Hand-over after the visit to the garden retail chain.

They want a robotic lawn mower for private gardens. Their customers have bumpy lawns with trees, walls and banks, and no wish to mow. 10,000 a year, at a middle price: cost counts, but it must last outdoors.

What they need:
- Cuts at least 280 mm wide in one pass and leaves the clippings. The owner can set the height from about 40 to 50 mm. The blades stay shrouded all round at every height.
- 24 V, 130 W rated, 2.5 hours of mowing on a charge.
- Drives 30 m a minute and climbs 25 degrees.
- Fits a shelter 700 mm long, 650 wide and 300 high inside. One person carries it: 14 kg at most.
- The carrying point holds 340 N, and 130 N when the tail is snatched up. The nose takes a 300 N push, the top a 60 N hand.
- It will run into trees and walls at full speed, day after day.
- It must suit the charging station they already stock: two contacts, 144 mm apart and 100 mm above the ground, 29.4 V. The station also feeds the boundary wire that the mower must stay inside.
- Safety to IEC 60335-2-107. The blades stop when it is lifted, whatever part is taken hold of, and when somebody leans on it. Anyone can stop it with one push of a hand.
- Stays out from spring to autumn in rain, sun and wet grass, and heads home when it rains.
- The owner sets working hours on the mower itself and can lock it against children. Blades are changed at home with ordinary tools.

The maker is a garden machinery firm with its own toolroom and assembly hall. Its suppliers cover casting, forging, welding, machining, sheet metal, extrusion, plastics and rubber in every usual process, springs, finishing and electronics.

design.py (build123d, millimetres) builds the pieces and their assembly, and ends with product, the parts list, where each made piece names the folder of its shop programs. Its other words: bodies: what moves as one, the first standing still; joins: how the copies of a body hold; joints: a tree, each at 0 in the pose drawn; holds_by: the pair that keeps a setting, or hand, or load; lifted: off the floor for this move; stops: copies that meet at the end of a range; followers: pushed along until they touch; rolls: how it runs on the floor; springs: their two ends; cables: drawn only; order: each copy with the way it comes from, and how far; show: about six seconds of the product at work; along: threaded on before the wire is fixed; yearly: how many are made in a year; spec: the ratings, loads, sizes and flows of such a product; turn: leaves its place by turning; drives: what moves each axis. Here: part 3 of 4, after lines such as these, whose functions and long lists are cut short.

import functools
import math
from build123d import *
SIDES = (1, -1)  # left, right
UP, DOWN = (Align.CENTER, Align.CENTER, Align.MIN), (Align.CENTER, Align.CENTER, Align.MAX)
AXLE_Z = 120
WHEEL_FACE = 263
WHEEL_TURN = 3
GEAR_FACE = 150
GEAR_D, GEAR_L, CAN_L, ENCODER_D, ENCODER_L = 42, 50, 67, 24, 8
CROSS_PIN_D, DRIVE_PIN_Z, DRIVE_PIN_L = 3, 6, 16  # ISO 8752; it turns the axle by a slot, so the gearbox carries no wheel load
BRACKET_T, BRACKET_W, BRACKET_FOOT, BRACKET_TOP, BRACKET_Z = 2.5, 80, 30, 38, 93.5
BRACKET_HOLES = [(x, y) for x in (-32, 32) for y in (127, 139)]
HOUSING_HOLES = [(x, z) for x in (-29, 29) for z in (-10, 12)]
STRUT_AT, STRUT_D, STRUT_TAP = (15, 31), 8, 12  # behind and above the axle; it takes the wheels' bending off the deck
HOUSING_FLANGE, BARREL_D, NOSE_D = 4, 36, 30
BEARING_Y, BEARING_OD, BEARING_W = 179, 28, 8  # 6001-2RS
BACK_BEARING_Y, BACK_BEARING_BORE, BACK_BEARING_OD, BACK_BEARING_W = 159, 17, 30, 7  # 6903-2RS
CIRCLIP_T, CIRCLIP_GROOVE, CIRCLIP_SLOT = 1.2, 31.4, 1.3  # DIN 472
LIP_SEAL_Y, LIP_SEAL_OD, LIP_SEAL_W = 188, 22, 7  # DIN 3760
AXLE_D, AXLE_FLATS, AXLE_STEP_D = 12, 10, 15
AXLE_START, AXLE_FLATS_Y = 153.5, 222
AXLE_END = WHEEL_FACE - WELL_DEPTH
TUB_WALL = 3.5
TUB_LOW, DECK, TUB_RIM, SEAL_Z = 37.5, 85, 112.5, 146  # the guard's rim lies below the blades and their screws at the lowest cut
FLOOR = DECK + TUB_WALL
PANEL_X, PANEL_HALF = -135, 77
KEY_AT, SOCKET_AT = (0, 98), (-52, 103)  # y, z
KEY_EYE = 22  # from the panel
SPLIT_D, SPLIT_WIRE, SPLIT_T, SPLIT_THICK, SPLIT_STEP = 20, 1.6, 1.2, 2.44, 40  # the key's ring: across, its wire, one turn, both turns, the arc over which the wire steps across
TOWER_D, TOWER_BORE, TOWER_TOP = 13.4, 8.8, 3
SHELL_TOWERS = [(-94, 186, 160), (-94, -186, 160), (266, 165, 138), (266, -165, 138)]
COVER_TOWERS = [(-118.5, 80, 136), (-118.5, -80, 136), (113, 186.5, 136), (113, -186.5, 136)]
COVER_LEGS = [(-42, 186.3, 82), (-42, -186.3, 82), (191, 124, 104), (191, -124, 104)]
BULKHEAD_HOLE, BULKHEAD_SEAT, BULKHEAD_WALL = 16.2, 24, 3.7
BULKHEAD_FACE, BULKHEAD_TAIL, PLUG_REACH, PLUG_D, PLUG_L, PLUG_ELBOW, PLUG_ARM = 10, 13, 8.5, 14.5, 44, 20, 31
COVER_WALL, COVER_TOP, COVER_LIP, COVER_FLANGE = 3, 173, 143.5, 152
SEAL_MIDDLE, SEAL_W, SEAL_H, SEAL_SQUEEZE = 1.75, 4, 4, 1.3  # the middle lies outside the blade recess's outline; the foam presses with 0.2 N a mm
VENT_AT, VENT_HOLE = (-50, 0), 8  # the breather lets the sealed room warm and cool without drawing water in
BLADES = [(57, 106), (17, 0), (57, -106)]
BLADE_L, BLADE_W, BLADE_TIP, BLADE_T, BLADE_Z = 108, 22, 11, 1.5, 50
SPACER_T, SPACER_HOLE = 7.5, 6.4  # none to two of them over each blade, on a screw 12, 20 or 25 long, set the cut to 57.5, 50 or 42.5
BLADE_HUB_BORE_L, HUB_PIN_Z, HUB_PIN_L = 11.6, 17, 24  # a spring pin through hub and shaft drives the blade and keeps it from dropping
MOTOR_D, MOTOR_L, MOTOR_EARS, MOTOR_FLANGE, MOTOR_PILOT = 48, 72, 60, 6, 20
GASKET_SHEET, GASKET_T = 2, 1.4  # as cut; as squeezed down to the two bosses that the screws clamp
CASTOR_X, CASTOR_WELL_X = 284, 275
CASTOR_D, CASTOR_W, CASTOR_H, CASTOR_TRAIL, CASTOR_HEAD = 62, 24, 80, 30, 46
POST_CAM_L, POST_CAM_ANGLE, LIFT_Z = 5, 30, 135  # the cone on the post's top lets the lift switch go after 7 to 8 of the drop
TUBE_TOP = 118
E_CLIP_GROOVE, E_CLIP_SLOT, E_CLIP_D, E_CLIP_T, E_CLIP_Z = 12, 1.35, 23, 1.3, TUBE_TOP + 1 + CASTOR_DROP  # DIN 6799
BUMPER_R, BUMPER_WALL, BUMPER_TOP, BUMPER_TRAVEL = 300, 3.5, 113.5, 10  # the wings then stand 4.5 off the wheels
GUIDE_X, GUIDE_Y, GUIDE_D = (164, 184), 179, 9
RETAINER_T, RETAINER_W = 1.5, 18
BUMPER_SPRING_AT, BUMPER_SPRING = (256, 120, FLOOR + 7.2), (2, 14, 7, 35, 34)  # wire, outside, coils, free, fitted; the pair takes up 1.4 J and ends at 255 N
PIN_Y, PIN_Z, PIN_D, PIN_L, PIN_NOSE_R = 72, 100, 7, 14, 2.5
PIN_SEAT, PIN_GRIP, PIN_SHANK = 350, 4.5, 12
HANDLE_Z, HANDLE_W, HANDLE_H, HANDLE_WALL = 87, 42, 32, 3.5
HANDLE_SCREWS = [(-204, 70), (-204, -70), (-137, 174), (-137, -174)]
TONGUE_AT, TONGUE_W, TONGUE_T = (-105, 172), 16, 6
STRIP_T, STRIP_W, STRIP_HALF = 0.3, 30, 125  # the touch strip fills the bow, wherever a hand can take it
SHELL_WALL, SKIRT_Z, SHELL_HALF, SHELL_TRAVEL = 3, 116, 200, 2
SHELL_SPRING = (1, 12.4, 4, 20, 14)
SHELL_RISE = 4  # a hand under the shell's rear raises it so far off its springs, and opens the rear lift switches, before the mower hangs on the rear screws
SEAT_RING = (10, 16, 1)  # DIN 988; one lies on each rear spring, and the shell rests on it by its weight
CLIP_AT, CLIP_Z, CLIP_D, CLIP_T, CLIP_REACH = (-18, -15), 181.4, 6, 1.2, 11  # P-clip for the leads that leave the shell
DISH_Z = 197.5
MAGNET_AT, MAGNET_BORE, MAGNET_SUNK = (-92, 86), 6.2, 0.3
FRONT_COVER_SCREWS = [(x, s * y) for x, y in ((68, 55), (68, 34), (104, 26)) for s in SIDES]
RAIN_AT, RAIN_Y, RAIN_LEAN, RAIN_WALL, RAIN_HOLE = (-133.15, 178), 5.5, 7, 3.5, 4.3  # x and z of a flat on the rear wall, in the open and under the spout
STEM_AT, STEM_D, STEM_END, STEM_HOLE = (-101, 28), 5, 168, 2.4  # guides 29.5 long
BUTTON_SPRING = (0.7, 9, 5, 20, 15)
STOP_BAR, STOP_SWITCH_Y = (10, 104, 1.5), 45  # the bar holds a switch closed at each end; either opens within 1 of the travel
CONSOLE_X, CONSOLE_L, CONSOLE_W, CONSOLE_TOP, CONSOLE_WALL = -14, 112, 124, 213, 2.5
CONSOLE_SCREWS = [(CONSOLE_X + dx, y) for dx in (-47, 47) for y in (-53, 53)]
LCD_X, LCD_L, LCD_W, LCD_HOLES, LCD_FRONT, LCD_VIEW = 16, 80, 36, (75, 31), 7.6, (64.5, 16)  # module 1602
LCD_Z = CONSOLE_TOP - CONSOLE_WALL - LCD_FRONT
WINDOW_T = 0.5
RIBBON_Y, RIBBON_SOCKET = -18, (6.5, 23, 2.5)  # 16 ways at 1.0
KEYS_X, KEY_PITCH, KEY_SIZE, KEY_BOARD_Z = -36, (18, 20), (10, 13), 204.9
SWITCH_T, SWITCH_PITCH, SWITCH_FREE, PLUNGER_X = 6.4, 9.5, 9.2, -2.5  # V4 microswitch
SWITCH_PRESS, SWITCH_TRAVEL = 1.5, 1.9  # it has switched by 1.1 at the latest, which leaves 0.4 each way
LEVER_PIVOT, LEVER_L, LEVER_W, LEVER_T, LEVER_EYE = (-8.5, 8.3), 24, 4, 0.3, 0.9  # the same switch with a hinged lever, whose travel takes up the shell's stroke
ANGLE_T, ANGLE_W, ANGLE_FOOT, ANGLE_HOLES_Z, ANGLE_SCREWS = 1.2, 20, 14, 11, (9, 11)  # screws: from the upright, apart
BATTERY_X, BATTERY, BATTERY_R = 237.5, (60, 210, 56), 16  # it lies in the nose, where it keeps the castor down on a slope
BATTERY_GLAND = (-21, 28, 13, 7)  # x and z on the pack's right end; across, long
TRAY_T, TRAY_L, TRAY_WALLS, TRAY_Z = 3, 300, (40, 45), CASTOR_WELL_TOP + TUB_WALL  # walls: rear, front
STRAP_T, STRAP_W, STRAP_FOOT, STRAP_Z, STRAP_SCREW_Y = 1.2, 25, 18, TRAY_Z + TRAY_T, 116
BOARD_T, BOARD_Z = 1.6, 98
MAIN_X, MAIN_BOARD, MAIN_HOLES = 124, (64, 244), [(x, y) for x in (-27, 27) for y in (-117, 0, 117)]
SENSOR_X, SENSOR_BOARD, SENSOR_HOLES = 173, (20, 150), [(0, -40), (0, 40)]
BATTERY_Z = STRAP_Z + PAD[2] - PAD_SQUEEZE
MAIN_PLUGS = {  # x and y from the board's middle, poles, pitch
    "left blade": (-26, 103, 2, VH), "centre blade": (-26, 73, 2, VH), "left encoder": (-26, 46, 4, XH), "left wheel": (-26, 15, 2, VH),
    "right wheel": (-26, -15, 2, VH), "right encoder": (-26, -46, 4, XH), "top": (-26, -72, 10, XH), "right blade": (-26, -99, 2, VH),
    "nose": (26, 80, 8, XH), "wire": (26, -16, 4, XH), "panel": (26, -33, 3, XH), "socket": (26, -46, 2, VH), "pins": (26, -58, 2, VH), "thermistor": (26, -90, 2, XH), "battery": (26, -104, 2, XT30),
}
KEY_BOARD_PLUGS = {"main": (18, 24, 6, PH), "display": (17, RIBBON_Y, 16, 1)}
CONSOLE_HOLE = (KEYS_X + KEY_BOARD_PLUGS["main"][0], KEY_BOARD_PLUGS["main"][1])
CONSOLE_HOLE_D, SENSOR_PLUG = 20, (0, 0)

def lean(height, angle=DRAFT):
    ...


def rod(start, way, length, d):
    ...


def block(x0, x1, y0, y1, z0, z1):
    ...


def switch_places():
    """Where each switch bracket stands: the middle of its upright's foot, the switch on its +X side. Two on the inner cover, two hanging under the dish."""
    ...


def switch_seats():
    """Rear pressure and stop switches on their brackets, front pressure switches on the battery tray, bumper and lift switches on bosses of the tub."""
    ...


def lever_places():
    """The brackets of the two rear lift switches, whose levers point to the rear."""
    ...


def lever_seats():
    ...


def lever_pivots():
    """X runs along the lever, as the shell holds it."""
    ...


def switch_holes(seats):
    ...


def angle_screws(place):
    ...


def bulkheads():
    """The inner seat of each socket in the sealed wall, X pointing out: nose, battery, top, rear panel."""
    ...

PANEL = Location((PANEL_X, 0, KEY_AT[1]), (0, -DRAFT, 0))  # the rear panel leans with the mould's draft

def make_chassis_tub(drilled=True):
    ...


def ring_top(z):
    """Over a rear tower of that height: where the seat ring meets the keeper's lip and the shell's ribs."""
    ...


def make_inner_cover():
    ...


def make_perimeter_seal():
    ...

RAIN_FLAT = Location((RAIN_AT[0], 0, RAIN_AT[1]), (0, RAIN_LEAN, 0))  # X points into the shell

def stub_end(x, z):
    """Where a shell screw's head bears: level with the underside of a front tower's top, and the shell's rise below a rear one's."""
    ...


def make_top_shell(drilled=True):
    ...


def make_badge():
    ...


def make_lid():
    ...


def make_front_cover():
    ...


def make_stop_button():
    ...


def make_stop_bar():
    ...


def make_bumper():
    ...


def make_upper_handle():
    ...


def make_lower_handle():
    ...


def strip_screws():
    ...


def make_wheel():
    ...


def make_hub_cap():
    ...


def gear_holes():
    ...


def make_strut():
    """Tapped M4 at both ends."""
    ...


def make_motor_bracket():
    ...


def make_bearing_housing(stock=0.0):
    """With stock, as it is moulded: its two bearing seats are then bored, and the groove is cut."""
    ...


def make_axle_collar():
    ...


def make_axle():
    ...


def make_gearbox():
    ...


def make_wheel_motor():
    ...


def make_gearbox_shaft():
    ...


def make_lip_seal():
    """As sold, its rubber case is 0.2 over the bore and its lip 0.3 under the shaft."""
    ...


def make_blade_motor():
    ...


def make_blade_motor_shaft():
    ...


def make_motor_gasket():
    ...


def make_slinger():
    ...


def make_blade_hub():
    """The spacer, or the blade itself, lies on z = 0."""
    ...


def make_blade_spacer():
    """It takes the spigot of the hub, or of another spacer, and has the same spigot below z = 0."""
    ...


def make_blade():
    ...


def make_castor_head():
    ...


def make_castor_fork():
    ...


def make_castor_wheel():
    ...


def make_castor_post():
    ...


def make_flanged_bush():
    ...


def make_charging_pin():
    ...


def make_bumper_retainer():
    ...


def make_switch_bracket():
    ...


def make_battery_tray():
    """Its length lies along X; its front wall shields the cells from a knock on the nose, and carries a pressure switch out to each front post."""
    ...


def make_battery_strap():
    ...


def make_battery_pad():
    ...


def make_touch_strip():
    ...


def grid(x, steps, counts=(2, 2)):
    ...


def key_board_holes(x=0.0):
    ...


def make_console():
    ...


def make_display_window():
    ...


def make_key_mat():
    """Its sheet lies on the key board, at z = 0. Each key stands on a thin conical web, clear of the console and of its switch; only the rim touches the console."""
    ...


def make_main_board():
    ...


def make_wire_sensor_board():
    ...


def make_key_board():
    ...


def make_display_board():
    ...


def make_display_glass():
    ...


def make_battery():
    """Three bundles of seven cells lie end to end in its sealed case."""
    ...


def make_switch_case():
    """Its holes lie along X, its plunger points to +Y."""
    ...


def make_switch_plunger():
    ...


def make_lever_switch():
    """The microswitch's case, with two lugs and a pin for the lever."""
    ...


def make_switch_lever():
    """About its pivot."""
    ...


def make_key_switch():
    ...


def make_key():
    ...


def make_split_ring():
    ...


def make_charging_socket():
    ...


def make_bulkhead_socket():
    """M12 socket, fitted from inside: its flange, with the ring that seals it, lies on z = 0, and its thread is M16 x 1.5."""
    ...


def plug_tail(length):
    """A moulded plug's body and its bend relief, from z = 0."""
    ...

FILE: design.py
def make_plug(angled=False):
    """M12 plug, moulded on to its leads; its thread begins at z = 0. Angled, the leads leave along +X."""
    grip = PLUG_REACH + 4
    with BuildPart() as plug:
        Cylinder(6, PLUG_REACH, align=UP)
        chamfer(plug.edges().sort_by(Axis.Z)[0], 0.5)
        add(rod((0, 0, PLUG_REACH), (0, 0, 1), grip - PLUG_REACH, PLUG_D + 1))  # the ring that screws it in
        if angled:
            add(rod((0, 0, grip), (0, 0, 1), PLUG_ELBOW + PLUG_D / 2 + 0.5 - grip, PLUG_D + 0.5))
            fillet(plug.edges().sort_by(Axis.Z)[-1], 3)
            add(plug_tail(PLUG_ARM).moved(Location((0, 0, PLUG_ELBOW), (0, 90, 0))))
        else:
            add(plug_tail(PLUG_L - grip).moved(Pos(0, 0, grip)))
    return plug.part


def make_breather():
    """Air passes through a membrane under its cap."""
    r, w = VENT_HOLE / 2 + 0.2, COVER_WALL
    with BuildPart() as plug:
        with BuildSketch(Plane.XZ):
            Polygon((0, 4), (0, 2), (2, 2), (2, -w - 3), (r - 0.6, -w - 3), (r + 0.6, -w - 0.4), (r + 0.6, -w), (r, -w), (r, 0), (7, 0), (7, 3), (6, 4), align=None)
        revolve(axis=Axis.Z)
    return plug.part


def make_cable_clip():
    """The cable runs along Y; the screw stands at +X."""
    t, r, bend = CLIP_T, (CLIP_D + CLIP_T) / 2, 1 + CLIP_T / 2
    middle, upper, end = r + t / 2, 1.5 * t + 0.2, CLIP_REACH + 5
    fall = math.asin((middle - upper - bend) / (r + bend))
    knee, fall = (r + bend) * math.cos(fall), math.degrees(fall)
    with BuildPart() as band:
        with BuildLine(Plane.XZ) as path:
            Line((end, t / 2), (0, t / 2))
            CenterArc((0, middle), r, -90, -270 - fall)
            CenterArc((knee, upper + bend), bend, 180 - fall, 90 + fall)
            Line((knee, upper), (end, upper))
        with BuildSketch(Plane((end, 0, t / 2), x_dir=(0, 1, 0), z_dir=(-1, 0, 0))):
            Rectangle(10, t)
        sweep(path=path.line)
        add(rod((CLIP_REACH, 0, 0), (0, 0, 1), 4, 4.4), mode=Mode.SUBTRACT)
        fillet(band.edges().filter_by(Axis.Z).group_by(Axis.X)[-1], 4)
    return band.part


def make_ring_terminal():
    with BuildPart() as lug:
        with BuildSketch():
            Circle(4)
            with Locations((4.5, 0)):
                Rectangle(7, 4)
            Circle(2.15, mode=Mode.SUBTRACT)
        extrude(amount=1.6)
        add(rod((7, 0, 2.15), (1, 0, 0), 7, 4.2))
        add(rod((8.5, 0, 2.15), (1, 0, 0), 5.5, 2.6), mode=Mode.SUBTRACT)
    return lug.part


# Standard parts

def ring(bore, outside, t, align=UP):
    with BuildPart() as piece:
        Cylinder(outside / 2, t, align=align)
        if bore:
            Cylinder(bore / 2, t, align=align, mode=Mode.SUBTRACT)
    return piece.part


def coil(sizes):
    wire, outside, _, _, fitted = sizes
    return ring(outside - 2 * wire, outside, fitted)


def make_bumper_spring():
    return coil(BUMPER_SPRING)


def make_shell_spring():
    return coil(SHELL_SPRING)


def make_button_spring():
    return coil(BUTTON_SPRING)


def nut(d, flats, t):
    with BuildPart() as piece:
        with BuildSketch():
            RegularPolygon(flats / 2, 6, major_radius=False)
            Circle(d / 2, mode=Mode.SUBTRACT)
        extrude(amount=t)
    return piece.part


def lock_nut(d, flats, t, high):
    with BuildPart() as piece:
        add(nut(d, flats, t))
        add(ring(d, 0.94 * flats, high))  # collar with the nylon ring
    return piece.part


def pan_screw(d, length, head, high, point):
    """With a cross recess; the shank ends in a point or a chamfer."""
    with BuildPart() as screw:
        with BuildSketch(Plane.XZ):
            Polygon((0, -length), (d / 2 - point / 2, -length), (d / 2, point - length), (d / 2, 0), (head / 2, 0), (head / 2, high * 0.55), (head * 0.32, high), (0, high), align=None)
        revolve(axis=Axis.Z)
        add([block(-a, a, -b, b, high * 0.4, high) for a, b in ((head * 0.25, d * 0.1), (d * 0.1, head * 0.25))], mode=Mode.SUBTRACT)
    return screw.part


def tapping_screw(d, length):
    return pan_screw(d, length, 1.9 * d, 0.83 * d, 0.8 * d)


def button_screw(d, length):
    head, key = {4: (7.6, 2.5), 6: (10.5, 4)}[d]
    with BuildPart() as screw:
        with BuildSketch(Plane.XZ):
            with BuildLine():
                Polyline((key * 0.62, 0.55 * d), (0, 0.55 * d), (0, -length), (0.4 * d, -length), (d / 2, 0.1 * d - length), (d / 2, 0), (head / 2, 0), (head / 2, 0.08 * d))
                RadiusArc((key * 0.62, 0.55 * d), (head / 2, 0.08 * d), head * 0.6)
            make_face()
        revolve(axis=Axis.Z)
        with BuildSketch(Plane.XY.offset(0.55 * d)):
            RegularPolygon(key / 2, 6, major_radius=False)
        extrude(amount=-0.35 * d, mode=Mode.SUBTRACT)
    return screw.part


def spring_pin(length):
    """Along X, about its middle; its slot lies in the line of the load."""
    r = CROSS_PIN_D / 2
    with BuildPart() as pin:
        Cylinder(r, length, rotation=(0, 90, 0))
        chamfer(pin.edges().filter_by(GeomType.CIRCLE), 0.3)
        Cylinder(r - 0.6, length, rotation=(0, 90, 0), mode=Mode.SUBTRACT)
        add(block(-length, length, -r, 0, -0.18, 0.18), mode=Mode.SUBTRACT)
    return pin.part


def make_circlip():
    """Sprung into its groove, the gap at -Y."""
    outer, width, lug, gap = CIRCLIP_GROOVE / 2, 3, 4.8, 5.5
    with BuildPart() as clip:
        with BuildSketch():
            Circle(outer + width)
            with Locations((0, -0.2 * width)):
                Circle(outer - 0.8 * width, mode=Mode.SUBTRACT)
            with Locations((0, -outer)):
                Rectangle(gap + 8, 2 * lug)
            Circle(outer, mode=Mode.INTERSECT)
            Rectangle(gap, 2 * outer, align=(Align.CENTER, Align.MAX), mode=Mode.SUBTRACT)
            with Locations(*[(s * (gap / 2 + 2), lug - outer - 1.9) for s in SIDES]):
                Circle(1, mode=Mode.SUBTRACT)  # for the pliers
        extrude(amount=CIRCLIP_T)
    return clip.part


def make_e_clip():
    """Its mouth is at -X."""
    with BuildPart() as clip:
        with BuildSketch():
            Circle(E_CLIP_D / 2)
            Circle(E_CLIP_GROOVE / 2, mode=Mode.SUBTRACT)
            Rectangle(E_CLIP_D, 0.85 * E_CLIP_GROOVE, align=(Align.MAX, Align.CENTER), mode=Mode.SUBTRACT)
        extrude(amount=E_CLIP_T)
    return clip.part


# Places

def facing(point, way, x_dir=None):
    """A place whose Z points that way."""
    return Plane(tuple(point), x_dir=x_dir, z_dir=way).location


def at(x, y, z):
    return Location((x, y, z))


def below(x, y, z):
    """For what goes in from underneath."""
    return Location((x, y, z), (180, 0, 0))


def drive_place(side):
    return facing((0, side * GEAR_FACE, AXLE_Z), (0, side, 0), (-side, 0, 0))


def wheel_place(side, y):
    return at(0, side * y, AXLE_Z) * Rot(0, WHEEL_TURN, 0) * facing((0, 0, 0), (0, side, 0), (-side, 0, 0))


def switch_screws(seats):
    return [hole * Pos(0, 0, SWITCH_T) for hole in switch_holes(seats)]


HOME = Location()
SEATS, LEVER_SEATS = switch_seats(), lever_seats()
PRESSED = [SWITCH_PRESS * held for held in (0, 0, 1, 1, 0, 0, 1, 1, 1)]  # stop bar, bumper and castor post hold their switches closed
MOTOR_Z = FLOOR + GASKET_T
HUB_Z = BLADE_Z + BLADE_T + SPACER_T
CASTOR = Location((CASTOR_X, 0, CASTOR_H), (0, 0, 180))
KEY_PLACE, SOCKET_PLACE = (PANEL * facing((0, y, z - KEY_AT[1]), (-1, 0, 0), (0, 0, 1)) for y, z in (KEY_AT, SOCKET_AT))
PIN_PLACES = [facing((PIN_SEAT - PIN_GRIP, s * PIN_Y, PIN_Z), (-1, 0, 0), (0, -s, 0)) for s in SIDES]
RAIN_PLACES = [RAIN_FLAT * facing((RAIN_WALL, s * RAIN_Y, 0), (1, 0, 0), (0, 0, -1)) for s in SIDES]
BULKHEADS = [place * Rot(0, 90, 0) for place in bulkheads()]
PLUGS = [place * Pos(0, 0, BULKHEAD_FACE - PLUG_REACH) * Rot(0, 0, turn) for place, turn in zip(BULKHEADS, (0, 0, 90, 0))]

if __name__ == "__main__":
    screw_42x22, screw_42x16, screw_42x13, screw_29, screw_22x13, screw_22x9, screw_22x6 = (tapping_screw(*size) for size in ((4.2, 22), (4.2, 16), (4.2, 13), (2.9, 9.5), (2.2, 13), (2.2, 9.5), (2.2, 6.5)))
    m4x8, m4x10, m4x12, m6x12, m6x20 = (button_screw(*size) for size in ((4, 8), (4, 10), (4, 12), (6, 12), (6, 20)))
    m2x10, m2x12, rain_pin, m2_nut, m4_nut = pan_screw(2, 10, 4, 1.6, 0.3), pan_screw(2, 12, 4, 1.6, 0.3), pan_screw(4, 12, 8, 3.1, 0.5), lock_nut(2, 4, 1.6, 2.2), lock_nut(4, 7, 3.2, 5)
    insert, magnet, penny_washer, wheel_washer, m16_nut = ring(4, 5, 6, DOWN), ring(0, 6, 3), ring(6.4, 25, 1.5), ring(6.4, 18, 1.6), nut(16, 19, 3)
    inner_ring, outer_ring = ring(AXLE_D, 17.1, BEARING_W), ring(17.2, BEARING_OD, BEARING_W)
    back_inner_ring, back_outer_ring = ring(BACK_BEARING_BORE, 21.2, BACK_BEARING_W), ring(21.3, BACK_BEARING_OD, BACK_BEARING_W)
    circlip, drive_pin, hub_pin, bulkhead_socket = make_circlip(), spring_pin(DRIVE_PIN_L), spring_pin(HUB_PIN_L), make_bulkhead_socket()
    wheel, hub_cap, axle, bracket, housing, collar, lip_seal = make_wheel(), make_hub_cap(), make_axle(), make_motor_bracket(), make_bearing_housing(), make_axle_collar(), make_lip_seal()
    gearbox, wheel_motor, gearbox_shaft = make_gearbox(), make_wheel_motor(), make_gearbox_shaft()
    blade_motor, blade_shaft, gasket, slinger, blade_hub, spacer, blade = make_blade_motor(), make_blade_motor_shaft(), make_motor_gasket(), make_slinger(), make_blade_hub(), make_blade_spacer(), make_blade()
    switch, plunger, switch_bracket, terminal, bush = make_switch_case(), make_switch_plunger(), make_switch_bracket(), make_ring_terminal(), make_flanged_bush()
    lever_switch, lever, seat_ring = make_lever_switch(), make_switch_lever(), ring(*SEAT_RING, DOWN)
    pin, retainer, bumper_spring, shell_spring, button_spring = make_charging_pin(), make_bumper_retainer(), make_bumper_spring(), make_shell_spring(), make_button_spring()
    assembly = Compound(children=[
        HOME * make_chassis_tub(),  # Chassis tub-1
        *[at(x, s * y, BRACKET_Z) * insert for s in SIDES for x, y in BRACKET_HOLES],  # Insert
        *[BULKHEADS[n] * bulkhead_socket for n in (0, 2)],  # Signal socket
        BULKHEADS[1] * bulkhead_socket,  # Battery socket-1
        BULKHEADS[3] * bulkhead_socket,  # Panel socket-1
        *[place * Pos(0, 0, BULKHEAD_WALL) * m16_nut for place in BULKHEADS],  # Bulkhead nut
        PLUGS[0] * make_plug(),  # Nose plug-1
        PLUGS[1] * make_plug(),  # Battery plug-1
        PLUGS[2] * make_plug(angled=True),  # Top plug-1
        PLUGS[3] * make_plug(angled=True),  # Panel plug-1
        KEY_PLACE * make_key_switch(),  # Key switch-1
        KEY_PLACE * make_key(),  # Key-1
        KEY_PLACE * Pos((SPLIT_WIRE - SPLIT_D) / 2 - 0.8, 0, KEY_EYE - SPLIT_THICK / 2) * Rot(0, 0, 180) * make_split_ring(),  # Key ring-1
        KEY_PLACE * below(0, 0, -TUB_WALL) * nut(19, 22, 3),  # Key switch nut-1
        SOCKET_PLACE * make_charging_socket(),  # Charging socket-1
        SOCKET_PLACE * below(0, 0, -TUB_WALL) * nut(12, 14, 3),  # Socket nut-1
        *[drive_place(s) * gearbox for s in SIDES],  # Gearbox
        *[drive_place(s) * wheel_motor for s in SIDES],  # Wheel motor
        *[wheel_place(s, GEAR_FACE) * gearbox_shaft for s in SIDES],  # Gearbox shaft
        *[drive_place(s) * bracket for s in SIDES],  # Motor bracket
        *[drive_place(s) * Pos(x, y, BRACKET_T) * m4x8 for s in SIDES for x, y in gear_holes()],  # Gearbox screw
        *[at(x, s * y, BRACKET_Z + BRACKET_T) * m4x8 for s in SIDES for x, y in BRACKET_HOLES],  # Bracket screw
        *[drive_place(s) * housing for s in SIDES],  # Bearing housing
        *[drive_place(s) * Pos(x, y, BRACKET_T + HOUSING_FLANGE) * m4x12 for s in SIDES for x, y in HOUSING_HOLES],  # Housing screw
        *[drive_place(s) * below(x, y, 0) * m4_nut for s in SIDES for x, y in HOUSING_HOLES],  # Housing nut
        facing((-STRUT_AT[0], -GEAR_FACE, AXLE_Z + STRUT_AT[1]), (0, 1, 0)) * make_strut(),  # Strut-1
        *[drive_place(s) * Pos(s * STRUT_AT[0], STRUT_AT[1], BRACKET_T) * m4x12 for s in SIDES],  # Strut screw
        *[drive_place(s) * collar for s in SIDES],  # Axle collar
        *[wheel_place(s, BEARING_Y) * outer_ring for s in SIDES],  # Bearing outer ring
        *[wheel_place(s, BEARING_Y) * inner_ring for s in SIDES],  # Bearing inner ring
        *[wheel_place(s, LIP_SEAL_Y) * lip_seal for s in SIDES],  # Lip seal
        *[wheel_place(s, AXLE_START) * axle for s in SIDES],  # Axle
        *[wheel_place(s, BACK_BEARING_Y) * back_outer_ring for s in SIDES],  # Back bearing outer ring
        *[wheel_place(s, BACK_BEARING_Y) * back_inner_ring for s in SIDES],  # Back bearing inner ring
        *[wheel_place(s, BACK_BEARING_Y - CIRCLIP_T) * circlip for s in SIDES],  # Circlip
        *[wheel_place(s, GEAR_FACE + DRIVE_PIN_Z) * drive_pin for s in SIDES],  # Drive pin
        *[wheel_place(s, WHEEL_FACE) * wheel for s in SIDES],  # Wheel
        *[wheel_place(s, AXLE_END) * wheel_washer for s in SIDES],  # Wheel washer
        *[wheel_place(s, AXLE_END + 1.6) * m6x12 for s in SIDES],  # Wheel screw
        *[wheel_place(s, WHEEL_FACE) * hub_cap for s in SIDES],  # Hub cap
        *[at(x, y, FLOOR) * gasket for x, y in BLADES],  # Motor gasket
        *[at(x, y, MOTOR_Z) * blade_motor for x, y in BLADES],  # Blade motor
        *[below(x, y, MOTOR_Z) * blade_shaft for x, y in BLADES],  # Blade motor shaft
        *[below(x, y + s * MOTOR_EARS / 2, DECK) * m4x10 for x, y in BLADES for s in SIDES],  # Motor screw
        *[below(x, y, DECK - 1) * slinger for x, y in BLADES],  # Slinger
        *[at(x, y, HUB_Z) * blade_hub for x, y in BLADES],  # Blade hub
        *[at(x, y, HUB_Z + HUB_PIN_Z) * hub_pin for x, y in BLADES],  # Hub pin
        *[at(x, y, HUB_Z - SPACER_T) * spacer for x, y in BLADES],  # Blade spacer
        *[at(x, y, BLADE_Z) * blade for x, y in BLADES],  # Blade
        *[below(x, y, BLADE_Z) * penny_washer for x, y in BLADES],  # Blade washer
        *[below(x, y, BLADE_Z - 1.5) * m6x20 for x, y in BLADES],  # Blade screw
        *[place * bush for place in (below(CASTOR_X, 0, CASTOR_H + 1), at(CASTOR_X, 0, TUBE_TOP))],  # Castor bush
        CASTOR * make_castor_post(),  # Castor post-1
        CASTOR * make_castor_head(),  # Castor head-1
        CASTOR * make_castor_fork(),  # Castor fork-1
        CASTOR * make_castor_wheel(),  # Castor wheel-1
        CASTOR * Pos(0, 0, E_CLIP_Z - CASTOR_H) * make_e_clip(),  # Post clip-1
        *[place * switch_bracket for place in switch_places() + lever_places()],  # Switch bracket
        *[place * Pos(p.X, p.Y, ANGLE_T) * screw_29 for place in switch_places() + lever_places() for p in angle_screws(HOME)],  # Switch bracket screw
        *[seat * switch for seat in SEATS],  # Microswitch
        *[seat * Pos(0, -pressed, 0) * plunger for seat, pressed in zip(SEATS, PRESSED)],  # Plunger
        *[seat * lever_switch for seat in LEVER_SEATS],  # Lever switch
        *[pivot * lever for pivot in lever_pivots()],  # Switch lever
        *[place * m2x10 for place in switch_screws(SEATS[:4] + LEVER_SEATS)],  # Switch screw
        *[place * m2x12 for place in switch_screws(SEATS[4:6])],  # Tray switch screw
        *[hole * below(0, 0, -t) * m2_nut for seats, t in ((SEATS[:4], ANGLE_T), (SEATS[4:6], TRAY_T), (LEVER_SEATS, ANGLE_T)) for hole in switch_holes(seats)],  # Switch nut
        *[place * screw_22x13 for place in switch_screws(SEATS[6:])],  # Bumper switch screw
        HOME * make_bumper(),  # Bumper-1
        *[facing((BUMPER_SPRING_AT[0], s * BUMPER_SPRING_AT[1], BUMPER_SPRING_AT[2]), (1, 0, 0)) * bumper_spring for s in SIDES],  # Bumper spring
        *[at(sum(GUIDE_X) / 2, s * GUIDE_Y, BUMPER_TOP + 0.3) * retainer for s in SIDES],  # Bumper retainer
        *[at(x, s * GUIDE_Y, BUMPER_TOP + 0.3 + RETAINER_T) * screw_42x13 for s in SIDES for x in GUIDE_X],  # Retainer screw
        *[place * below(0, 0, -PIN_GRIP) * pin for place in PIN_PLACES],  # Charging pin
        *[place * terminal for place in PIN_PLACES + RAIN_PLACES],  # Ring terminal
        *[place * Pos(0, 0, 1.6) * m4_nut for place in PIN_PLACES + RAIN_PLACES],  # Terminal nut
        at(0, 0, HANDLE_Z) * make_lower_handle(),  # Lower handle-1
        at(0, 0, HANDLE_Z) * make_upper_handle(),  # Upper handle-1
        at(0, 0, HANDLE_Z) * make_touch_strip(),  # Touch strip-1
        *[at(x, y, HANDLE_Z + STRIP_T) * screw_29 for x, y in strip_screws()],  # Strip screw
        *[below(x, y, HANDLE_Z - 4.5) * screw_42x16 for x, y in HANDLE_SCREWS],  # Handle screw
        *[at(TONGUE_AT[0], s * TONGUE_AT[1], HANDLE_Z - 3) * screw_42x16 for s in SIDES],  # Tongue screw
        at(BATTERY_X, 0, TRAY_Z) * Rot(0, 0, -90) * make_battery_tray(),  # Battery tray-1
        at(BATTERY_X, 0, STRAP_Z) * make_battery_pad(),  # Battery pad-1
        at(BATTERY_X, 0, BATTERY_Z) * make_battery(),  # Battery-1
        at(BATTERY_X, 0, STRAP_Z) * make_battery_strap(),  # Battery strap-1
        *[at(BATTERY_X, s * STRAP_SCREW_Y, STRAP_Z + STRAP_T) * screw_42x16 for s in SIDES],  # Strap screw
        at(MAIN_X, 0, BOARD_Z) * make_main_board(),  # Main board-1
        at(SENSOR_X, 0, BOARD_Z) * make_wire_sensor_board(),  # Wire sensor board-1
        *[at(x0 + x, y, BOARD_Z + BOARD_T) * screw_29 for x0, holes in ((MAIN_X, MAIN_HOLES), (SENSOR_X, SENSOR_HOLES)) for x, y in holes],  # Board screw
        at(0, 0, SEAL_Z - SEAL_SQUEEZE / 2) * make_perimeter_seal(),  # Perimeter seal-1
        HOME * make_inner_cover(),  # Inner cover-1
        at(*VENT_AT, COVER_TOP) * make_breather(),  # Breather-1
        *[place * screw_42x16 for place in [at(x, y, z + COVER_WALL) for x, y, z in COVER_LEGS] + [below(x, y, z - TOWER_TOP) for x, y, z in COVER_TOWERS]],  # Cover screw
        *[at(*tower) * shell_spring for tower in SHELL_TOWERS],  # Shell spring
        *[at(x, y, ring_top(z)) * seat_ring for x, y, z in SHELL_TOWERS[:2]],  # Seat ring
        HOME * make_top_shell(),  # Top shell-1
        *[below(x, y, stub_end(x, z)) * screw_42x22 for x, y, z in SHELL_TOWERS],  # Shell screw
        at(*CLIP_AT, CLIP_Z) * make_cable_clip(),  # Cable clip-1
        below(CLIP_AT[0] + CLIP_REACH, CLIP_AT[1], CLIP_Z) * screw_42x13,  # Clip screw-1
        HOME * make_badge(),  # Badge-1
        HOME * make_console(),  # Console-1
        at(LCD_X, 0, CONSOLE_TOP - WINDOW_T) * make_display_window(),  # Display window-1
        at(LCD_X, 0, LCD_Z) * make_display_board(),  # Display board-1
        at(LCD_X, 0, LCD_Z) * make_display_glass(),  # Display glass-1
        at(KEYS_X, 0, KEY_BOARD_Z + BOARD_T) * make_key_mat(),  # Key mat-1
        at(KEYS_X, 0, KEY_BOARD_Z) * make_key_board(),  # Key board-1
        *[below(x, y, z) * screw_22x6 for holes, z in ((grid(LCD_X, LCD_HOLES[::-1]), LCD_Z - BOARD_T), (key_board_holes(KEYS_X), KEY_BOARD_Z)) for x, y in holes],  # Panel screw

        *[below(x, y, DISH_Z - SHELL_WALL) * screw_29 for x, y in CONSOLE_SCREWS + FRONT_COVER_SCREWS],  # Console screw
        *[place * below(0, 0, -RAIN_WALL) * rain_pin for place in RAIN_PLACES],  # Rain electrode
        HOME * make_lid(),  # Lid-1
        HOME * make_front_cover(),  # Front cover-1
        *[at(MAGNET_AT[0], s * MAGNET_AT[1], z) * magnet for z in (DISH_Z - MAGNET_SUNK, DISH_Z + 3 + MAGNET_SUNK) for s in SIDES],  # Magnet
        HOME * make_stop_button(),  # Stop button-1
        *[at(STEM_AT[0], s * STEM_AT[1], DISH_Z) * button_spring for s in SIDES],  # Button spring
        at(STEM_AT[0], 0, STEM_END - STOP_BAR[2]) * make_stop_bar(),  # Stop bar-1
        *[below(STEM_AT[0], s * STEM_AT[1], STEM_END - STOP_BAR[2]) * screw_22x9 for s in SIDES],  # Button screw
    ])


# Helpers for the product's lists

def copies(name, *numbers):
    return [f"{name}-{n}" for n in numbers]


def series(name, first, last):
    return copies(name, *range(first, last + 1))


def made(name, material, finish, **more):
    return {name: {"folder": name.lower().replace(" ", "_"), "material": material, "finish": finish, **more}}


def bought(what, *names, **more):
    return {name: {"bought": what, **more} for name in names}


def thread(male, d, pitch, start, end):
    return {"male": male, "d": d, "pitch": pitch, "from": list(start), "to": list(end)}


def put(names, way=None, travel=40, **more):
    return {"put": [names] if isinstance(names, str) else names, **({"from": list(way), "travel": travel} if way else {}), **more}


def spot(place, x=0.0, y=0.0, z=0.0):
    return tuple(round(v, 2) for v in (place * Pos(x, y, z)).position)


def heading(place, x, y, z):
    return [round(v, 4) for v in (place * Pos(x, y, z)).position - place.position]


ABOVE, UNDER, AHEAD, BEHIND = (0, 0, 1), (0, 0, -1), (1, 0, 0), (-1, 0, 0)
WHEELS = [(1, 1, "left wheel"), (2, -1, "right wheel")]
CUTTERS = [(1, "left blade"), (2, "centre blade"), (3, "right blade")]
SWITCHES = [(f"{side} {name}", on, worked_by) for name, on, worked_by in (("rear pressure", "chassis", "Top shell-1"), ("stop", "shell", "Stop bar-1"), ("front pressure", "chassis", "Top shell-1"), ("bumper", "chassis", "Bumper-1"))
            for side in ("left", "right")] + [("lift", "chassis", "Castor post-1")]
RINGS, LEVERS = ([(n, f"{side} {name}") for n, side in enumerate(("left", "right"), 1)] for name in ("seat ring", "lift lever"))
SHELL_PIVOT = [SHELL_TOWERS[2][0], 0, SHELL_TOWERS[2][2] - TOWER_TOP]  # between the front screws' heads
SHELL_TIP = round(math.degrees(SHELL_RISE / (SHELL_PIVOT[0] - SHELL_TOWERS[0][0] + TOWER_BORE / 2)), 2)
LEVER_FREE = math.degrees(math.atan2(SWITCH_TRAVEL, PLUNGER_X - LEVER_PIVOT[0]))
BULKHEAD_PAIRS = [("Signal socket-1", "Nose plug-1"), ("Battery socket-1", "Battery plug-1"), ("Signal socket-2", "Top plug-1"), ("Panel socket-1", "Panel plug-1")]
GEARMOTOR = "planetary gear motor 42 mm, 24 V, 60 rpm, 5 N m, with Hall encoder and cross-drilled shaft"
BLADE_MOTOR = "brushed DC motor 48 x 72 with oval flange, two ball bearings, cross-drilled shaft, 24 V 30 W, 5800 rpm"
CASTOR_UNIT = "swivel castor 62 x 24, stem M10 x 15, 50 kg"
MICROSWITCH = "sealed long-travel V4 microswitch 20 x 10 x 6.4, plunger travel 1.9, IP67, 3 A"
LEVER_SWITCH = "sealed V4 lever microswitch 20 x 10 x 6.4, hinged lever 24 mm, 0.5 N, gold contacts, IP67, 0.1 A"
KEY_UNIT = "panel key switch 19 mm, double-D, off-on, IP65, 24 V 2 A"
SOCKET_UNIT = "DC barrel socket, panel 5.5 x 2.5, M12, IP65, 30 V 5 A"
DISPLAY = "character LCD module 1602, 16 x 2, 80 x 36, 5 V, with a 16-way ribbon socket"
SHELL_GREY, GLOSS, BLACK = "#3c3c3e plastic", "#2c2c2e plastic", "#1e1e1f plastic"


def drive_steps(n, side):
    """Both bearings are pressed on to the bare axle by their inner rings, and then slide into the housing."""
    out, inward, four = (0, side, 0), (0, -side, 0), lambda name: series(name, 4 * n - 3, 4 * n)
    return [
        {"group": f"shaft {n}", "steps": [put(f"Axle-{n}"), put([f"Bearing outer ring-{n}", f"Bearing inner ring-{n}"], out, 80), put([f"Back bearing outer ring-{n}", f"Back bearing inner ring-{n}"], inward)]},
        {"group": f"housing {n}", "steps": [put(f"Bearing housing-{n}"), put(f"@shaft {n}", inward, 110), put(f"Circlip-{n}", inward), put(f"Lip seal-{n}", out, 80), put(f"Axle collar-{n}", out, 90)]},
        {"group": f"drive {n}", "steps": [
            put([f"Gearbox-{n}", f"Wheel motor-{n}", f"Gearbox shaft-{n}"]), put(f"Drive pin-{n}", heading(wheel_place(side, 0), 1, 0, 0)), put(f"Motor bracket-{n}", out), put(four("Gearbox screw"), out),
            put(f"@housing {n}", out), put(four("Housing screw"), out, 50), put(four("Housing nut"), inward, 20)]},
        put(f"@drive {n}", ABOVE, 80), put(four("Bracket screw"), ABOVE, 70)]


def switch_steps(n, way, travel):
    """A microswitch is screwed to the n-th bracket, and the bracket to its bosses. The last two carry the rear lift switches."""
    side = heading((SEATS[:4] + LEVER_SEATS)[n - 1], 0, 0, 1)
    unit, pair = ([f"Microswitch-{n}", f"Plunger-{n}"], n) if n <= 4 else ([f"Lever switch-{n - 4}", f"Switch lever-{n - 4}"], n + 2)
    return [{"group": f"switch {n}", "steps": [put(f"Switch bracket-{n}"), put(unit, side, 20), put(series("Switch screw", 2 * n - 1, 2 * n), side, 20),
                                               put(series("Switch nut", 2 * pair - 1, 2 * pair), [-v for v in side], 20)]},
            put(f"@switch {n}", way, travel), put(series("Switch bracket screw", 2 * n - 1, 2 * n), way, travel)]


def socket_steps(n):
    place = BULKHEADS[n - 1]
    return [put(BULKHEAD_PAIRS[n - 1][0], path=[heading(place, 0, 0, -BULKHEAD_FACE - 2), [0, 0, 40]]), put(f"Bulkhead nut-{n}", path=[heading(place, 0, 0, BULKHEAD_FACE), [0, 0, 40]])]


def plug_step(n):
    return put(BULKHEAD_PAIRS[n - 1][1], path=[heading(BULKHEADS[n - 1], 0, 0, PLUG_REACH + 1), [0, 0, 60]])


# Harness

def lead(d, colour, *way):
    """A lead through corner points, rounded at each. A name among them says which body carries those that follow."""
    body, corners = "chassis", []
    for item in way:
        if isinstance(item, str):
            body = item
        else:
            corners.append((body, Vector(item)))
    runs = [b - a for (_, a), (_, b) in zip(corners, corners[1:])]
    node = lambda body, point, run: [body, [round(v, 2) for v in point], [round(v, 3) for v in run.normalized()]]
    through = [node(*corners[0], runs[0])]
    for k, ((body, point), before, after) in enumerate(zip(corners[1:], runs, runs[1:])):
        reach = min(d + 4.5 * lean(d, before.get_angle(after) / 2), before.length * (0.49 if k else 0.95), after.length * (0.49 if k < len(runs) - 2 else 0.95))
        through += [node(body, point - before.normalized() * reach, before), node(body, point + after.normalized() * reach, after)]
    return {"d": d, "finish": f"{colour} plastic", "through": through + [node(*corners[-1], runs[-1])]}


def pole(name, k=None, rise=None):
    """Down into pole k of a plug on the main board, or into its middle."""
    x, y, poles, pitch = MAIN_PLUGS[name]
    y += 0 if k is None else (k - (poles - 1) / 2) * pitch
    return [(MAIN_X + x, y, rise or 118), (MAIN_X + x, y, BOARD_Z + BOARD_T)]


def strand(k):
    """Where the k-th lead lies across a bundle."""
    r = math.sqrt(k + 0.5)
    return r * math.cos(2.4 * k), r * math.sin(2.4 * k)


def bunched(k, *points):
    """The same way for each lead of a bundle. Names of bodies pass through."""
    across = Plane((0, 0, 0), x_dir=(1, -1, 0), z_dir=(1, 1, 1)).from_local_coords(strand(k))
    return [p if isinstance(p, str) else Vector(p) + across for p in points]


def tab(n, x, out):
    """From a microswitch's terminal straight out."""
    return [spot(SEATS[n - 1], x, y, SWITCH_T / 2) for y in (-9.3, -9.3 - out)]


def side_tab(n, x, out):
    """From a microswitch's terminal sideways, away from its bracket."""
    return [spot((SEATS + LEVER_SEATS)[n - 1], x, -7.8, z) for z in (4.8, 4.8 + out)]


def into_plug(n, k, out=16):
    """The k-th lead into the tail of the n-th M12 plug."""
    a, b = strand(k)
    return ["chassis", *[spot(PLUGS[n - 1], a, b, PLUG_L + more) if n < 3 else spot(PLUGS[n - 1], PLUG_ARM + more, a, PLUG_ELBOW + b) for more in (out, 0)]]


def pigtail(n, x, y, out=16):
    """Out of the back of the n-th M12 socket."""
    return [spot(BULKHEADS[n - 1], x, y, -BULKHEAD_TAIL - more) for more in (0, out)]


def service_loop(k):
    """Through the clip under the shell, round a slack loop on the inner cover and down to the top's plug, which a hand reaches with the top raised."""
    (x, y), z, low = CLIP_AT, CLIP_Z + CLIP_T + CLIP_D / 2, COVER_TOP + 5
    dx, dz = (0, -0.9) if k == 0 else (2.3 * math.cos(0.6 * k), 2.3 * math.sin(0.6 * k))
    return [(x + dx, y + 18, z + dz), (x + dx, y - 25, z + dz), *bunched(2 * k, "chassis", (x, -115, low), (-75, -115, low), (-113, -78, low), (-116, -44, low)), *into_plug(3, 2 * k, 18)]


def inner_leads():
    """In the sealed room: from the motors and the four sockets to the main board."""
    can, over_strut = GEAR_FACE - GEAR_L - CAN_L, AXLE_Z + STRUT_AT[1] + 8.5
    leads = [lead(3.5, "grey", *[(SENSOR_X + SENSOR_PLUG[0], SENSOR_PLUG[1], z) for z in (BOARD_Z + BOARD_T, 128)], *pole("wire", rise=128)),
             lead(4, "grey", *pigtail(1, 1.5, 0, 20), (136, 92, 128), *pole("nose", rise=128)),
             lead(4.5, "grey", *pigtail(3, 0, 0, 22), (-48, -30, 150), (-42, -60, over_strut), (60, -60, over_strut), *pole("top", rise=over_strut - 1)),
             lead(3, "grey", *pigtail(4, 1.8, 0, 20), (-44, 50, over_strut), (104, 50, over_strut), *pole("panel", 0.5, 150)),
             lead(1.2, "green", *pigtail(4, 0.8, -2.8, 20), (-44, 38, over_strut), (100, 38, over_strut), (116, 20, 128), *pole("panel", 2, 122))]  # the touch strip's lead runs alone
    for _, s, name in WHEELS:
        leads.append(lead(3, "grey", *[(0, s * (can - ENCODER_L / 2), z) for z in (AXLE_Z + ENCODER_D / 2, 149)], (55, s * 44, 149), *pole(name.replace("wheel", "encoder"), rise=149)))
    for k, colour in enumerate(("red", "black")):
        out = 2 * k - 1
        leads += [lead(2.8, colour, *pigtail(2, 1.2, -out * 1.5, 16 + 3 * k), (138 - 3 * k, -112 + 3 * k, 129), *pole("battery", k, 129)),
                  lead(1.2, "white", *pigtail(2, -2, -out, 22 + 2 * k), (132 - 2 * k, -100, 134), *pole("thermistor", k, 134)),
                  lead(2.2, colour, *pigtail(1, -2, out * 1.2, 14), (132 + 3 * k, 100, 140), (132 + 3 * k, -40, 140), *pole("pins", k, 140)),
                  lead(2, colour, *pigtail(4, -1.5, -out * 1.1, 16), (-46, 56 + 3 * k, over_strut), (108 + 3 * k, 56 + 3 * k, over_strut), *pole("socket", k, 156))]
        for _, s, name in WHEELS:
            leads.append(lead(2.2, colour, *[(out * s * 13.8, s * (can - 4), z) for z in (AXLE_Z + 1.9, 144)], (50, s * (32 - 1.5 * out * s), 144), *pole(name, k, 144)))
        for n, name in CUTTERS:
            (x, y), z, plug = BLADES[n - 1], MOTOR_Z + MOTOR_L + 3, pole(name, k, 153)
            leads.append(lead(2, colour, (x + 2.4, y + out * 15, z), (x + 23, y + out * 15, z), (x + 30, y + out * 15, 153), *plug))
    return leads


def nose_leads():
    """Bumper, lift and pressure switches and the charging pins share the nose's plug; the battery has its own."""
    com, no, nc, signal, beside_tray = -8, 0.8, 8, 1.2, TRAY_L / 2 + 3.6
    (x, z, _, length), over_cover = BATTERY_GLAND, COVER_TOP + 3

    def under_tray(k, side, y, z):
        across = [(207, -y + 4, z), (207, y - 4, z)] if side < 0 else []
        return [*bunched(k, (240, side * y, z), *across, (200, 86, 104), (200.7, 110, 118), (199, 156, 118), (216, 169, 118)), *into_plug(1, k)]

    leads = []
    for k, colour in enumerate(("red", "black")):
        for n, s in zip((7, 8), SIDES):
            j = 2 * n - 12 + k
            leads.append(lead(signal, colour, *tab(n, (com, no)[k], 7 + 3 * k), *bunched(j, (309, s * 71, 104)), *under_tray(j, s, 71, 104)))
        s = SIDES[k]
        leads.append(lead(2.2, colour, "bumper", spot(PIN_PLACES[k], 12, 0, 2.15), spot(PIN_PLACES[k], 25, 0, 2.15), (328, s * 47, PIN_Z), "chassis", (316, s * 66, 97), *under_tray(k, s, 66, 97)))
        for d, shade, dz in ((2.8, colour, -1), (signal, "white", 2)):
            start = Vector(BATTERY_X + x + (k - 0.5) * 1.1 * d, -BATTERY[1] / 2 - length, BATTERY_Z + z + dz)
            leads.append(lead(d, shade, start, start - Vector(0, 16, 0), Vector(228 + 3 * k, -152, 146 + dz), *into_plug(2, 3 * k + (dz > 0) * 4 + 1, 18)))
    # the three lift switches lie in one loop: left rear, right rear, castor
    leads += [lead(signal, "red", *side_tab(10, no, 11), (160, 164, over_cover), (207, 163, 160), *into_plug(1, 6)),
              lead(signal, "red", *side_tab(10, com, 7), *[(10, y, over_cover + 2) for y in (160, -139)], *side_tab(11, no, 11)[::-1]),
              lead(signal, "red", *side_tab(11, com, 7), (160, -142, over_cover), (240, -beside_tray, 154), (276, -beside_tray, 130), (284, -120, 130), (316, -60, LIFT_Z), *tab(9, com, 8)[::-1]),
              lead(signal, "black", *tab(9, no, 6), (314, 60, LIFT_Z), (284, 118, 130), *[(x, beside_tray, 125) for x in (276, 232)], *into_plug(1, 7))]
    # the four pressure switches lie in another
    rear = lambda s, y: [(-101, s * y, over_cover), (-80, s * (y - 8), over_cover)]
    leads += [lead(signal, "red", *tab(5, nc, 6), (274, beside_tray, 132), (232, beside_tray, 132), *into_plug(1, 8)),
              lead(signal, "red", *tab(5, com, 6), *tab(6, nc, 6)[::-1]),
              lead(signal, "red", *tab(6, com, 6), (274, -beside_tray, 139), (240, -beside_tray, 158), (160, -138, over_cover), *rear(-1, 139)[::-1], *side_tab(2, nc, 11)[::-1]),
              lead(signal, "red", *side_tab(2, com, 7), *rear(-1, 135), *rear(1, 135)[::-1], *side_tab(1, nc, 7)[::-1]),
              lead(signal, "black", *side_tab(1, com, 11), *rear(1, 139), (160, 138, over_cover), (205, 160, 160), *into_plug(1, 9))]
    return leads


def rear_leads():
    """Key switch, charging socket and touch strip share the panel's plug; console, stop switches and rain electrodes the top's."""
    com, no, signal, to_clip = -8, 0.8, 1.2, CLIP_Z + 3
    leads = [lead(4, "grey", "shell", (*CONSOLE_HOLE, KEY_BOARD_Z), (*CONSOLE_HOLE, CLIP_Z + CLIP_T + CLIP_D / 2), *service_loop(0)),
             lead(signal, "red", "shell", *side_tab(4, no, 7), *side_tab(3, com, 7)[::-1])]
    for k, colour in enumerate(("red", "black")):
        out, s = 2 * k - 1, SIDES[k]
        leads += [lead(signal, "red", *[(PANEL_X + 26, out * 4, z) for z in (KEY_AT[1] - 2.4, 86 + 2 * out)], *into_plug(4, k, 13 - 2 * out)),
                  lead(2, colour, *[(PANEL_X + x, SOCKET_AT[0] + out * 3, SOCKET_AT[1]) for x in (18.5, 32)], (-102, -36, 79 + out), *into_plug(4, 2 + 2 * k, 20 - out)),
                  lead(signal, colour, "shell", *side_tab(3 + k, (no, com)[k], 6), (-108, s * 63, to_clip), (-78, s * 63, to_clip), (-34, 14 + s, to_clip), *service_loop(3 + k)),
                  lead(signal, "yellow", "shell", *[spot(RAIN_PLACES[k], x, 0, 2.15) for x in (12, 26)], (-116, s * RAIN_Y, 152), (-114, s * RAIN_Y, 188), (-34, 18 + s, 188), *service_loop(1 + k))]
    handle = [(-167, 133), (-146, 154), (-133, 161), (-126, 172), (-108, 172)]  # this lead's end is clamped under a screw of the touch strip
    x, y = strip_screws()[0]
    leads.append(lead(signal, "green", (x, y + 2.8, HANDLE_Z + STRIP_T), *[(x, y, HANDLE_Z + 4) for x, y in handle], (-108, 158, 104), (-118, 133, 104), (-130.5, 86, 104), (-129, 68, 104), (-120, 50, 86), *into_plug(4, 3, 13)))
    x, ribbon = KEYS_X + KEY_BOARD_PLUGS["display"][0], RIBBON_SOCKET[2] / 2
    leads.append(lead(0.3, "white", "shell", *[(x + dx, RIBBON_Y, KEY_BOARD_Z - ribbon) for dx in (0, 11)], *[(LCD_X - LCD_W / 2 + dx, RIBBON_Y, LCD_Z - BOARD_T - ribbon) for dx in (-2, 2)]))
    return leads


product = {
    "name": "Robotic lawn mower",
    "yearly": 10000,
    "pieces": {
        **made("Chassis tub", "PP-GF30", BLACK), **made("Inner cover", "ABS", BLACK), **made("Perimeter seal", "foam", "black foam"),
        **made("Top shell", "ASA", SHELL_GREY), **made("Badge", "ABS", SHELL_GREY), **made("Lid", "ASA", GLOSS), **made("Front cover", "ASA", GLOSS),
        **made("Stop button", "ASA", "#d8343a plastic"), **made("Console", "ASA", SHELL_GREY), **made("Display window", "PC", "clear"), **made("Key mat", "silicone", "grey silicone"),
        **made("Bumper", "ASA", GLOSS), **made("Bumper retainer", "steel DC01", "zinc steel"), **made("Stop bar", "steel DC01", "zinc steel"),
        **made("Charging pin", "brass C360", "nickel", threads=[thread(True, 4, 0.7, (0, 0, -PIN_SHANK), (0, 0, -2))]),
        **made("Upper handle", "PP-GF30", BLACK), **made("Lower handle", "PP-GF30", BLACK), **made("Touch strip", "stainless steel 304", "stainless steel"),
        **made("Wheel", "PA6-GF30", BLACK), **made("Hub cap", "ASA", BLACK), **made("Axle", "stainless steel 303", "stainless steel"),
        **made("Motor bracket", "steel DC01", "zinc steel"), **made("Strut", "aluminium 6061-T6", "aluminium"), **made("Bearing housing", "PBT-GF30", BLACK), **made("Axle collar", "rubber EPDM", "black rubber"),
        **made("Blade", "stainless steel 420", "blackened steel"), **made("Blade hub", "aluminium 6061-T6", "aluminium"), **made("Blade spacer", "sintered stainless steel", "stainless steel"),
        **made("Motor gasket", "foam", "black foam"), **made("Slinger", "rubber EPDM", "black rubber"),
        **made("Castor post", "stainless steel 303", "stainless steel"), **made("Switch bracket", "steel DC01", "zinc steel"),
        **made("Battery tray", "steel DC01", "zinc steel"), **made("Battery strap", "steel DC01", "zinc steel"), **made("Battery pad", "foam", "dark grey foam"),
        **made("Main board", "FR4", "green"), **made("Wire sensor board", "FR4", "green"), **made("Key board", "FR4", "green"),
        **made("Bumper spring", "stainless steel 304", "stainless steel"), **made("Shell spring", "stainless steel 304", "stainless steel"), **made("Button spring", "stainless steel 304", "stainless steel"),
        **bought(GEARMOTOR, "Gearbox", material="steel and zinc", finish="steel", grams=350, threads=[thread(False, 4, 0.7, (x, y, 0), (x, y, -8)) for x, y in gear_holes()]),
        **bought(GEARMOTOR, "Wheel motor", material="zinc steel", finish="grey zinc steel", grams=340),
        **bought(GEARMOTOR, "Gearbox shaft", material="steel C45", finish="steel", grams=12),
        **bought(BLADE_MOTOR, "Blade motor", material="zinc steel", finish="zinc steel", grams=460, threads=[thread(False, 4, 0.7, (0, s * MOTOR_EARS / 2, 0), (0, s * MOTOR_EARS / 2, MOTOR_FLANGE)) for s in SIDES]),
        **bought(BLADE_MOTOR, "Blade motor shaft", material="stainless steel 420", finish="steel", grams=12),
        **bought("lithium-ion battery pack 24 V 7.0 Ah, 7S3P 18650, with protection board and thermistor, in a sealed IP67 case with a gland for its lead", "Battery", material="cells in a plastic case", finish="blue plastic", grams=1200),
        **bought(CASTOR_UNIT, "Castor head", material="zinc steel", finish="zinc steel", grams=55, threads=[thread(True, 10, 1.5, (0, 0, 0), (0, 0, 15))]),
        **bought(CASTOR_UNIT, "Castor fork", material="zinc steel", finish="zinc steel", grams=95),
        **bought(CASTOR_UNIT, "Castor wheel", material="rubber", finish="dark grey rubber", grams=65),
        **bought("flanged plain bush 16 x 18 x 12, flange 24, plastic", "Castor bush", material="filled pa6 with solid lubricant", finish="dark grey plastic", grams=1.2),
        **bought("BEARING 6001", "Bearing outer ring", "Bearing inner ring"), **bought("BEARING 6903", "Back bearing outer ring", "Back bearing inner ring"),
        **bought("bore circlip DIN 472 30 x 1.2, groove 31.4 x 1.3", "Circlip", material="spring steel", finish="blackened steel", grams=1.95, flexible=True),
        **bought("DIN6799 12", "Post clip", finish="stainless steel"),
        **bought("slotted spring pin ISO 8752 3 x 16", "Drive pin", material="spring steel", finish="blackened steel", grams=0.53, flexible=True),
        **bought("slotted spring pin ISO 8752 3 x 24, stainless", "Hub pin", material="stainless spring steel 301", finish="stainless steel", grams=0.8, flexible=True),
        **bought("rotary shaft seal 12 x 22 x 7, type A, nbr", "Lip seal", material="rubber", finish="black rubber", grams=4.1),
        **bought(MICROSWITCH, "Microswitch", material="pbt", finish="black plastic", grams=1.6),
        **bought(MICROSWITCH, "Plunger", material="pbt", finish="red plastic", grams=0.02),
        **bought(LEVER_SWITCH, "Lever switch", material="pbt", finish="black plastic", grams=1.6),
        **bought(LEVER_SWITCH, "Switch lever", material="stainless spring steel 301", finish="stainless steel", grams=0.3),
        **bought("shim ring 10 x 16 x 1, stainless steel, DIN 988", "Seat ring", material="stainless steel 304", finish="stainless steel", grams=0.97),
        **bought(KEY_UNIT, "Key switch", material="zinc", finish="chrome", grams=28, threads=[thread(True, 19, 1, (0, 0, 0), (0, 0, -22))]),
        **bought(KEY_UNIT, "Key", material="brass", finish="nickel", grams=14),
        **bought("split key ring 20, inside 16.8, wire 1.6 x 1.2, 4.4 kg", "Key ring", material="spring steel", finish="nickel", grams=1.55),
        **bought("panel nut M19 x 1", "Key switch nut", material="brass", finish="nickel", grams=3, threads=[thread(False, 19, 1, (0, 0, 0), (0, 0, 3))]),
        **bought(SOCKET_UNIT, "Charging socket", material="pa6, glass-filled", finish="black plastic", grams=4, threads=[thread(True, 12, 1, (0, 0, 0), (0, 0, -14))]),
        **bought("panel nut M12 x 1", "Socket nut", material="brass", finish="nickel", grams=1.5, threads=[thread(False, 12, 1, (0, 0, 0), (0, 0, 3))]),
        **bought(DISPLAY, "Display board", material="glass-filled epoxy board", finish="green", grams=10),
        **bought(DISPLAY, "Display glass", material="glass and acrylic light guide", finish="blue, lit", grams=23),
        **{name: {"bought": f"circular connector M12 {kind}, panel, rear mount, IP67, {rating}", "material": "brass", "finish": "nickel", "grams": 21,
                  "threads": [thread(True, 16, 1.5, (0, 0, 0), (0, 0, BULKHEAD_FACE)), thread(False, 12, 1, (0, 0, 1), (0, 0, BULKHEAD_FACE))]}
           for name, kind, rating in (("Signal socket", "A, 12 pins", "30 V, 1.5 A"), ("Battery socket", "L, 4 pins", "63 V, 16 A"), ("Panel socket", "A, 5 pins", "60 V, 4 A"))},
        **{name: {"bought": f"moulded cable plug M12 {kind}, IP67, {rating}", "material": "tpu and brass", "finish": "black plastic", "grams": 14, "threads": [thread(True, 12, 1, (0, 0, 0), (0, 0, PLUG_REACH))]}
           for name, kind, rating in (("Nose plug", "A, 12 pins, straight", "30 V, 1.5 A"), ("Battery plug", "L, 4 pins, straight", "63 V, 16 A"), ("Top plug", "A, 12 pins, angled", "30 V, 1.5 A"), ("Panel plug", "A, 5 pins, angled", "60 V, 4 A"))},
        **bought("panel nut M16 x 1.5", "Bulkhead nut", material="brass", finish="nickel", grams=2.8, threads=[thread(False, 16, 1.5, (0, 0, 0), (0, 0, 3))]),
        **bought("nylon P-clip 6 mm, 10 wide, M4, black", "Cable clip", material="pa6", finish="black plastic", grams=0.65, flexible=True),
        **bought("snap-in breather plug with membrane, EPDM, IP67, hole 8, wall 3", "Breather", material="rubber", finish="black rubber", grams=0.8),
        **bought("bare ring terminal 2.5 mm2, M4", "Ring terminal", material="copper, tinned", finish="tin", grams=1.2),
        **bought("large or penny washer M6, 25 x 1.5, stainless steel", "Blade washer", material="stainless steel 304", finish="stainless steel", grams=5.4),
        **bought("large or penny washer ISO7093 M6, 18 x 1.6, stainless steel", "Wheel washer", material="stainless steel 304", finish="stainless steel", grams=2.8),
        **bought("INSERT M4x6", "Insert"), **bought("MAGNET 6x3", "Magnet"),
        # Every screw in a tapped hole and the castor's stem goes in with thread locker, which also seals the motors' screws; it is not listed as a join
        **{name: {"bought": size, "finish": "stainless steel"} for size, names in {
            "ISO7380 M4x8": ("Gearbox screw", "Bracket screw"), "ISO7380 M4x10": ("Motor screw",), "ISO7380 M4x12": ("Housing screw", "Strut screw"), "ISO7380 M6x12": ("Wheel screw",), "ISO7380 M6x20": ("Blade screw",),
            "ISO7045 M2x10": ("Switch screw",), "ISO7045 M2x12": ("Tray switch screw",), "ISO7045 M4x12": ("Rain electrode",),
            "ISO10511 M2": ("Switch nut",), "ISO10511 M4": ("Terminal nut", "Housing nut"),
            "TAPPING 4.2x22": ("Shell screw",), "TAPPING 4.2x16": ("Handle screw", "Tongue screw", "Cover screw", "Strap screw"), "TAPPING 4.2x13": ("Retainer screw", "Clip screw"),
            "TAPPING 2.9x9.5": ("Switch bracket screw", "Strip screw", "Board screw", "Console screw"),
            "TAPPING 2.2x13": ("Bumper switch screw",), "TAPPING 2.2x9.5": ("Button screw",), "TAPPING 2.2x6.5": ("Panel screw",)}.items() for name in names},
    },
    "bodies": {
        "chassis": ["Chassis tub-1"],
        **{body: [f"{name}-{n}" for name in ("Wheel", "Hub cap", "Axle", "Gearbox shaft", "Drive pin", "Bearing inner ring", "Back bearing inner ring", "Wheel washer", "Wheel screw")] for n, _, body in WHEELS},
        **{body: [f"{name}-{n}" for name in ("Blade", "Blade hub", "Blade motor shaft", "Slinger", "Hub pin", "Blade spacer", "Blade washer", "Blade screw")] for n, body in CUTTERS},
        "castor post": ["Castor post-1", "Castor head-1", "Post clip-1"],
        "castor fork": ["Castor fork-1"],
        "castor wheel": ["Castor wheel-1"],
        "bumper": ["Bumper-1", *copies("Charging pin", 1, 2), *copies("Ring terminal", 1, 2), *copies("Terminal nut", 1, 2)],
        "shell": ["Top shell-1", "Badge-1", "Console-1", "Display window-1", "Display board-1", "Display glass-1", "Key mat-1", "Key board-1", "Front cover-1", *copies("Switch bracket", 3, 4), *copies("Microswitch", 3, 4),
                  *series("Shell screw", 1, 4), *series("Panel screw", 1, 10), *series("Console screw", 1, 10), *copies("Rain electrode", 1, 2), *copies("Ring terminal", 3, 4), *copies("Terminal nut", 3, 4),
                  *copies("Magnet", 1, 2), *series("Switch screw", 5, 8), *series("Switch nut", 5, 8), *series("Switch bracket screw", 5, 8), *copies("Button spring", 1, 2), "Cable clip-1", "Clip screw-1"],
        "lid": ["Lid-1", *copies("Magnet", 3, 4)],
        "stop button": ["Stop button-1", "Stop bar-1", *copies("Button screw", 1, 2)],
        "key": ["Key-1", "Key ring-1"],
        **{f"{name} plunger": [f"Plunger-{n}"] for n, (name, _, _) in enumerate(SWITCHES, 1)},
        **{body: [f"Seat ring-{n}"] for n, body in RINGS},
        **{body: [f"Switch lever-{n}"] for n, body in LEVERS},
    },
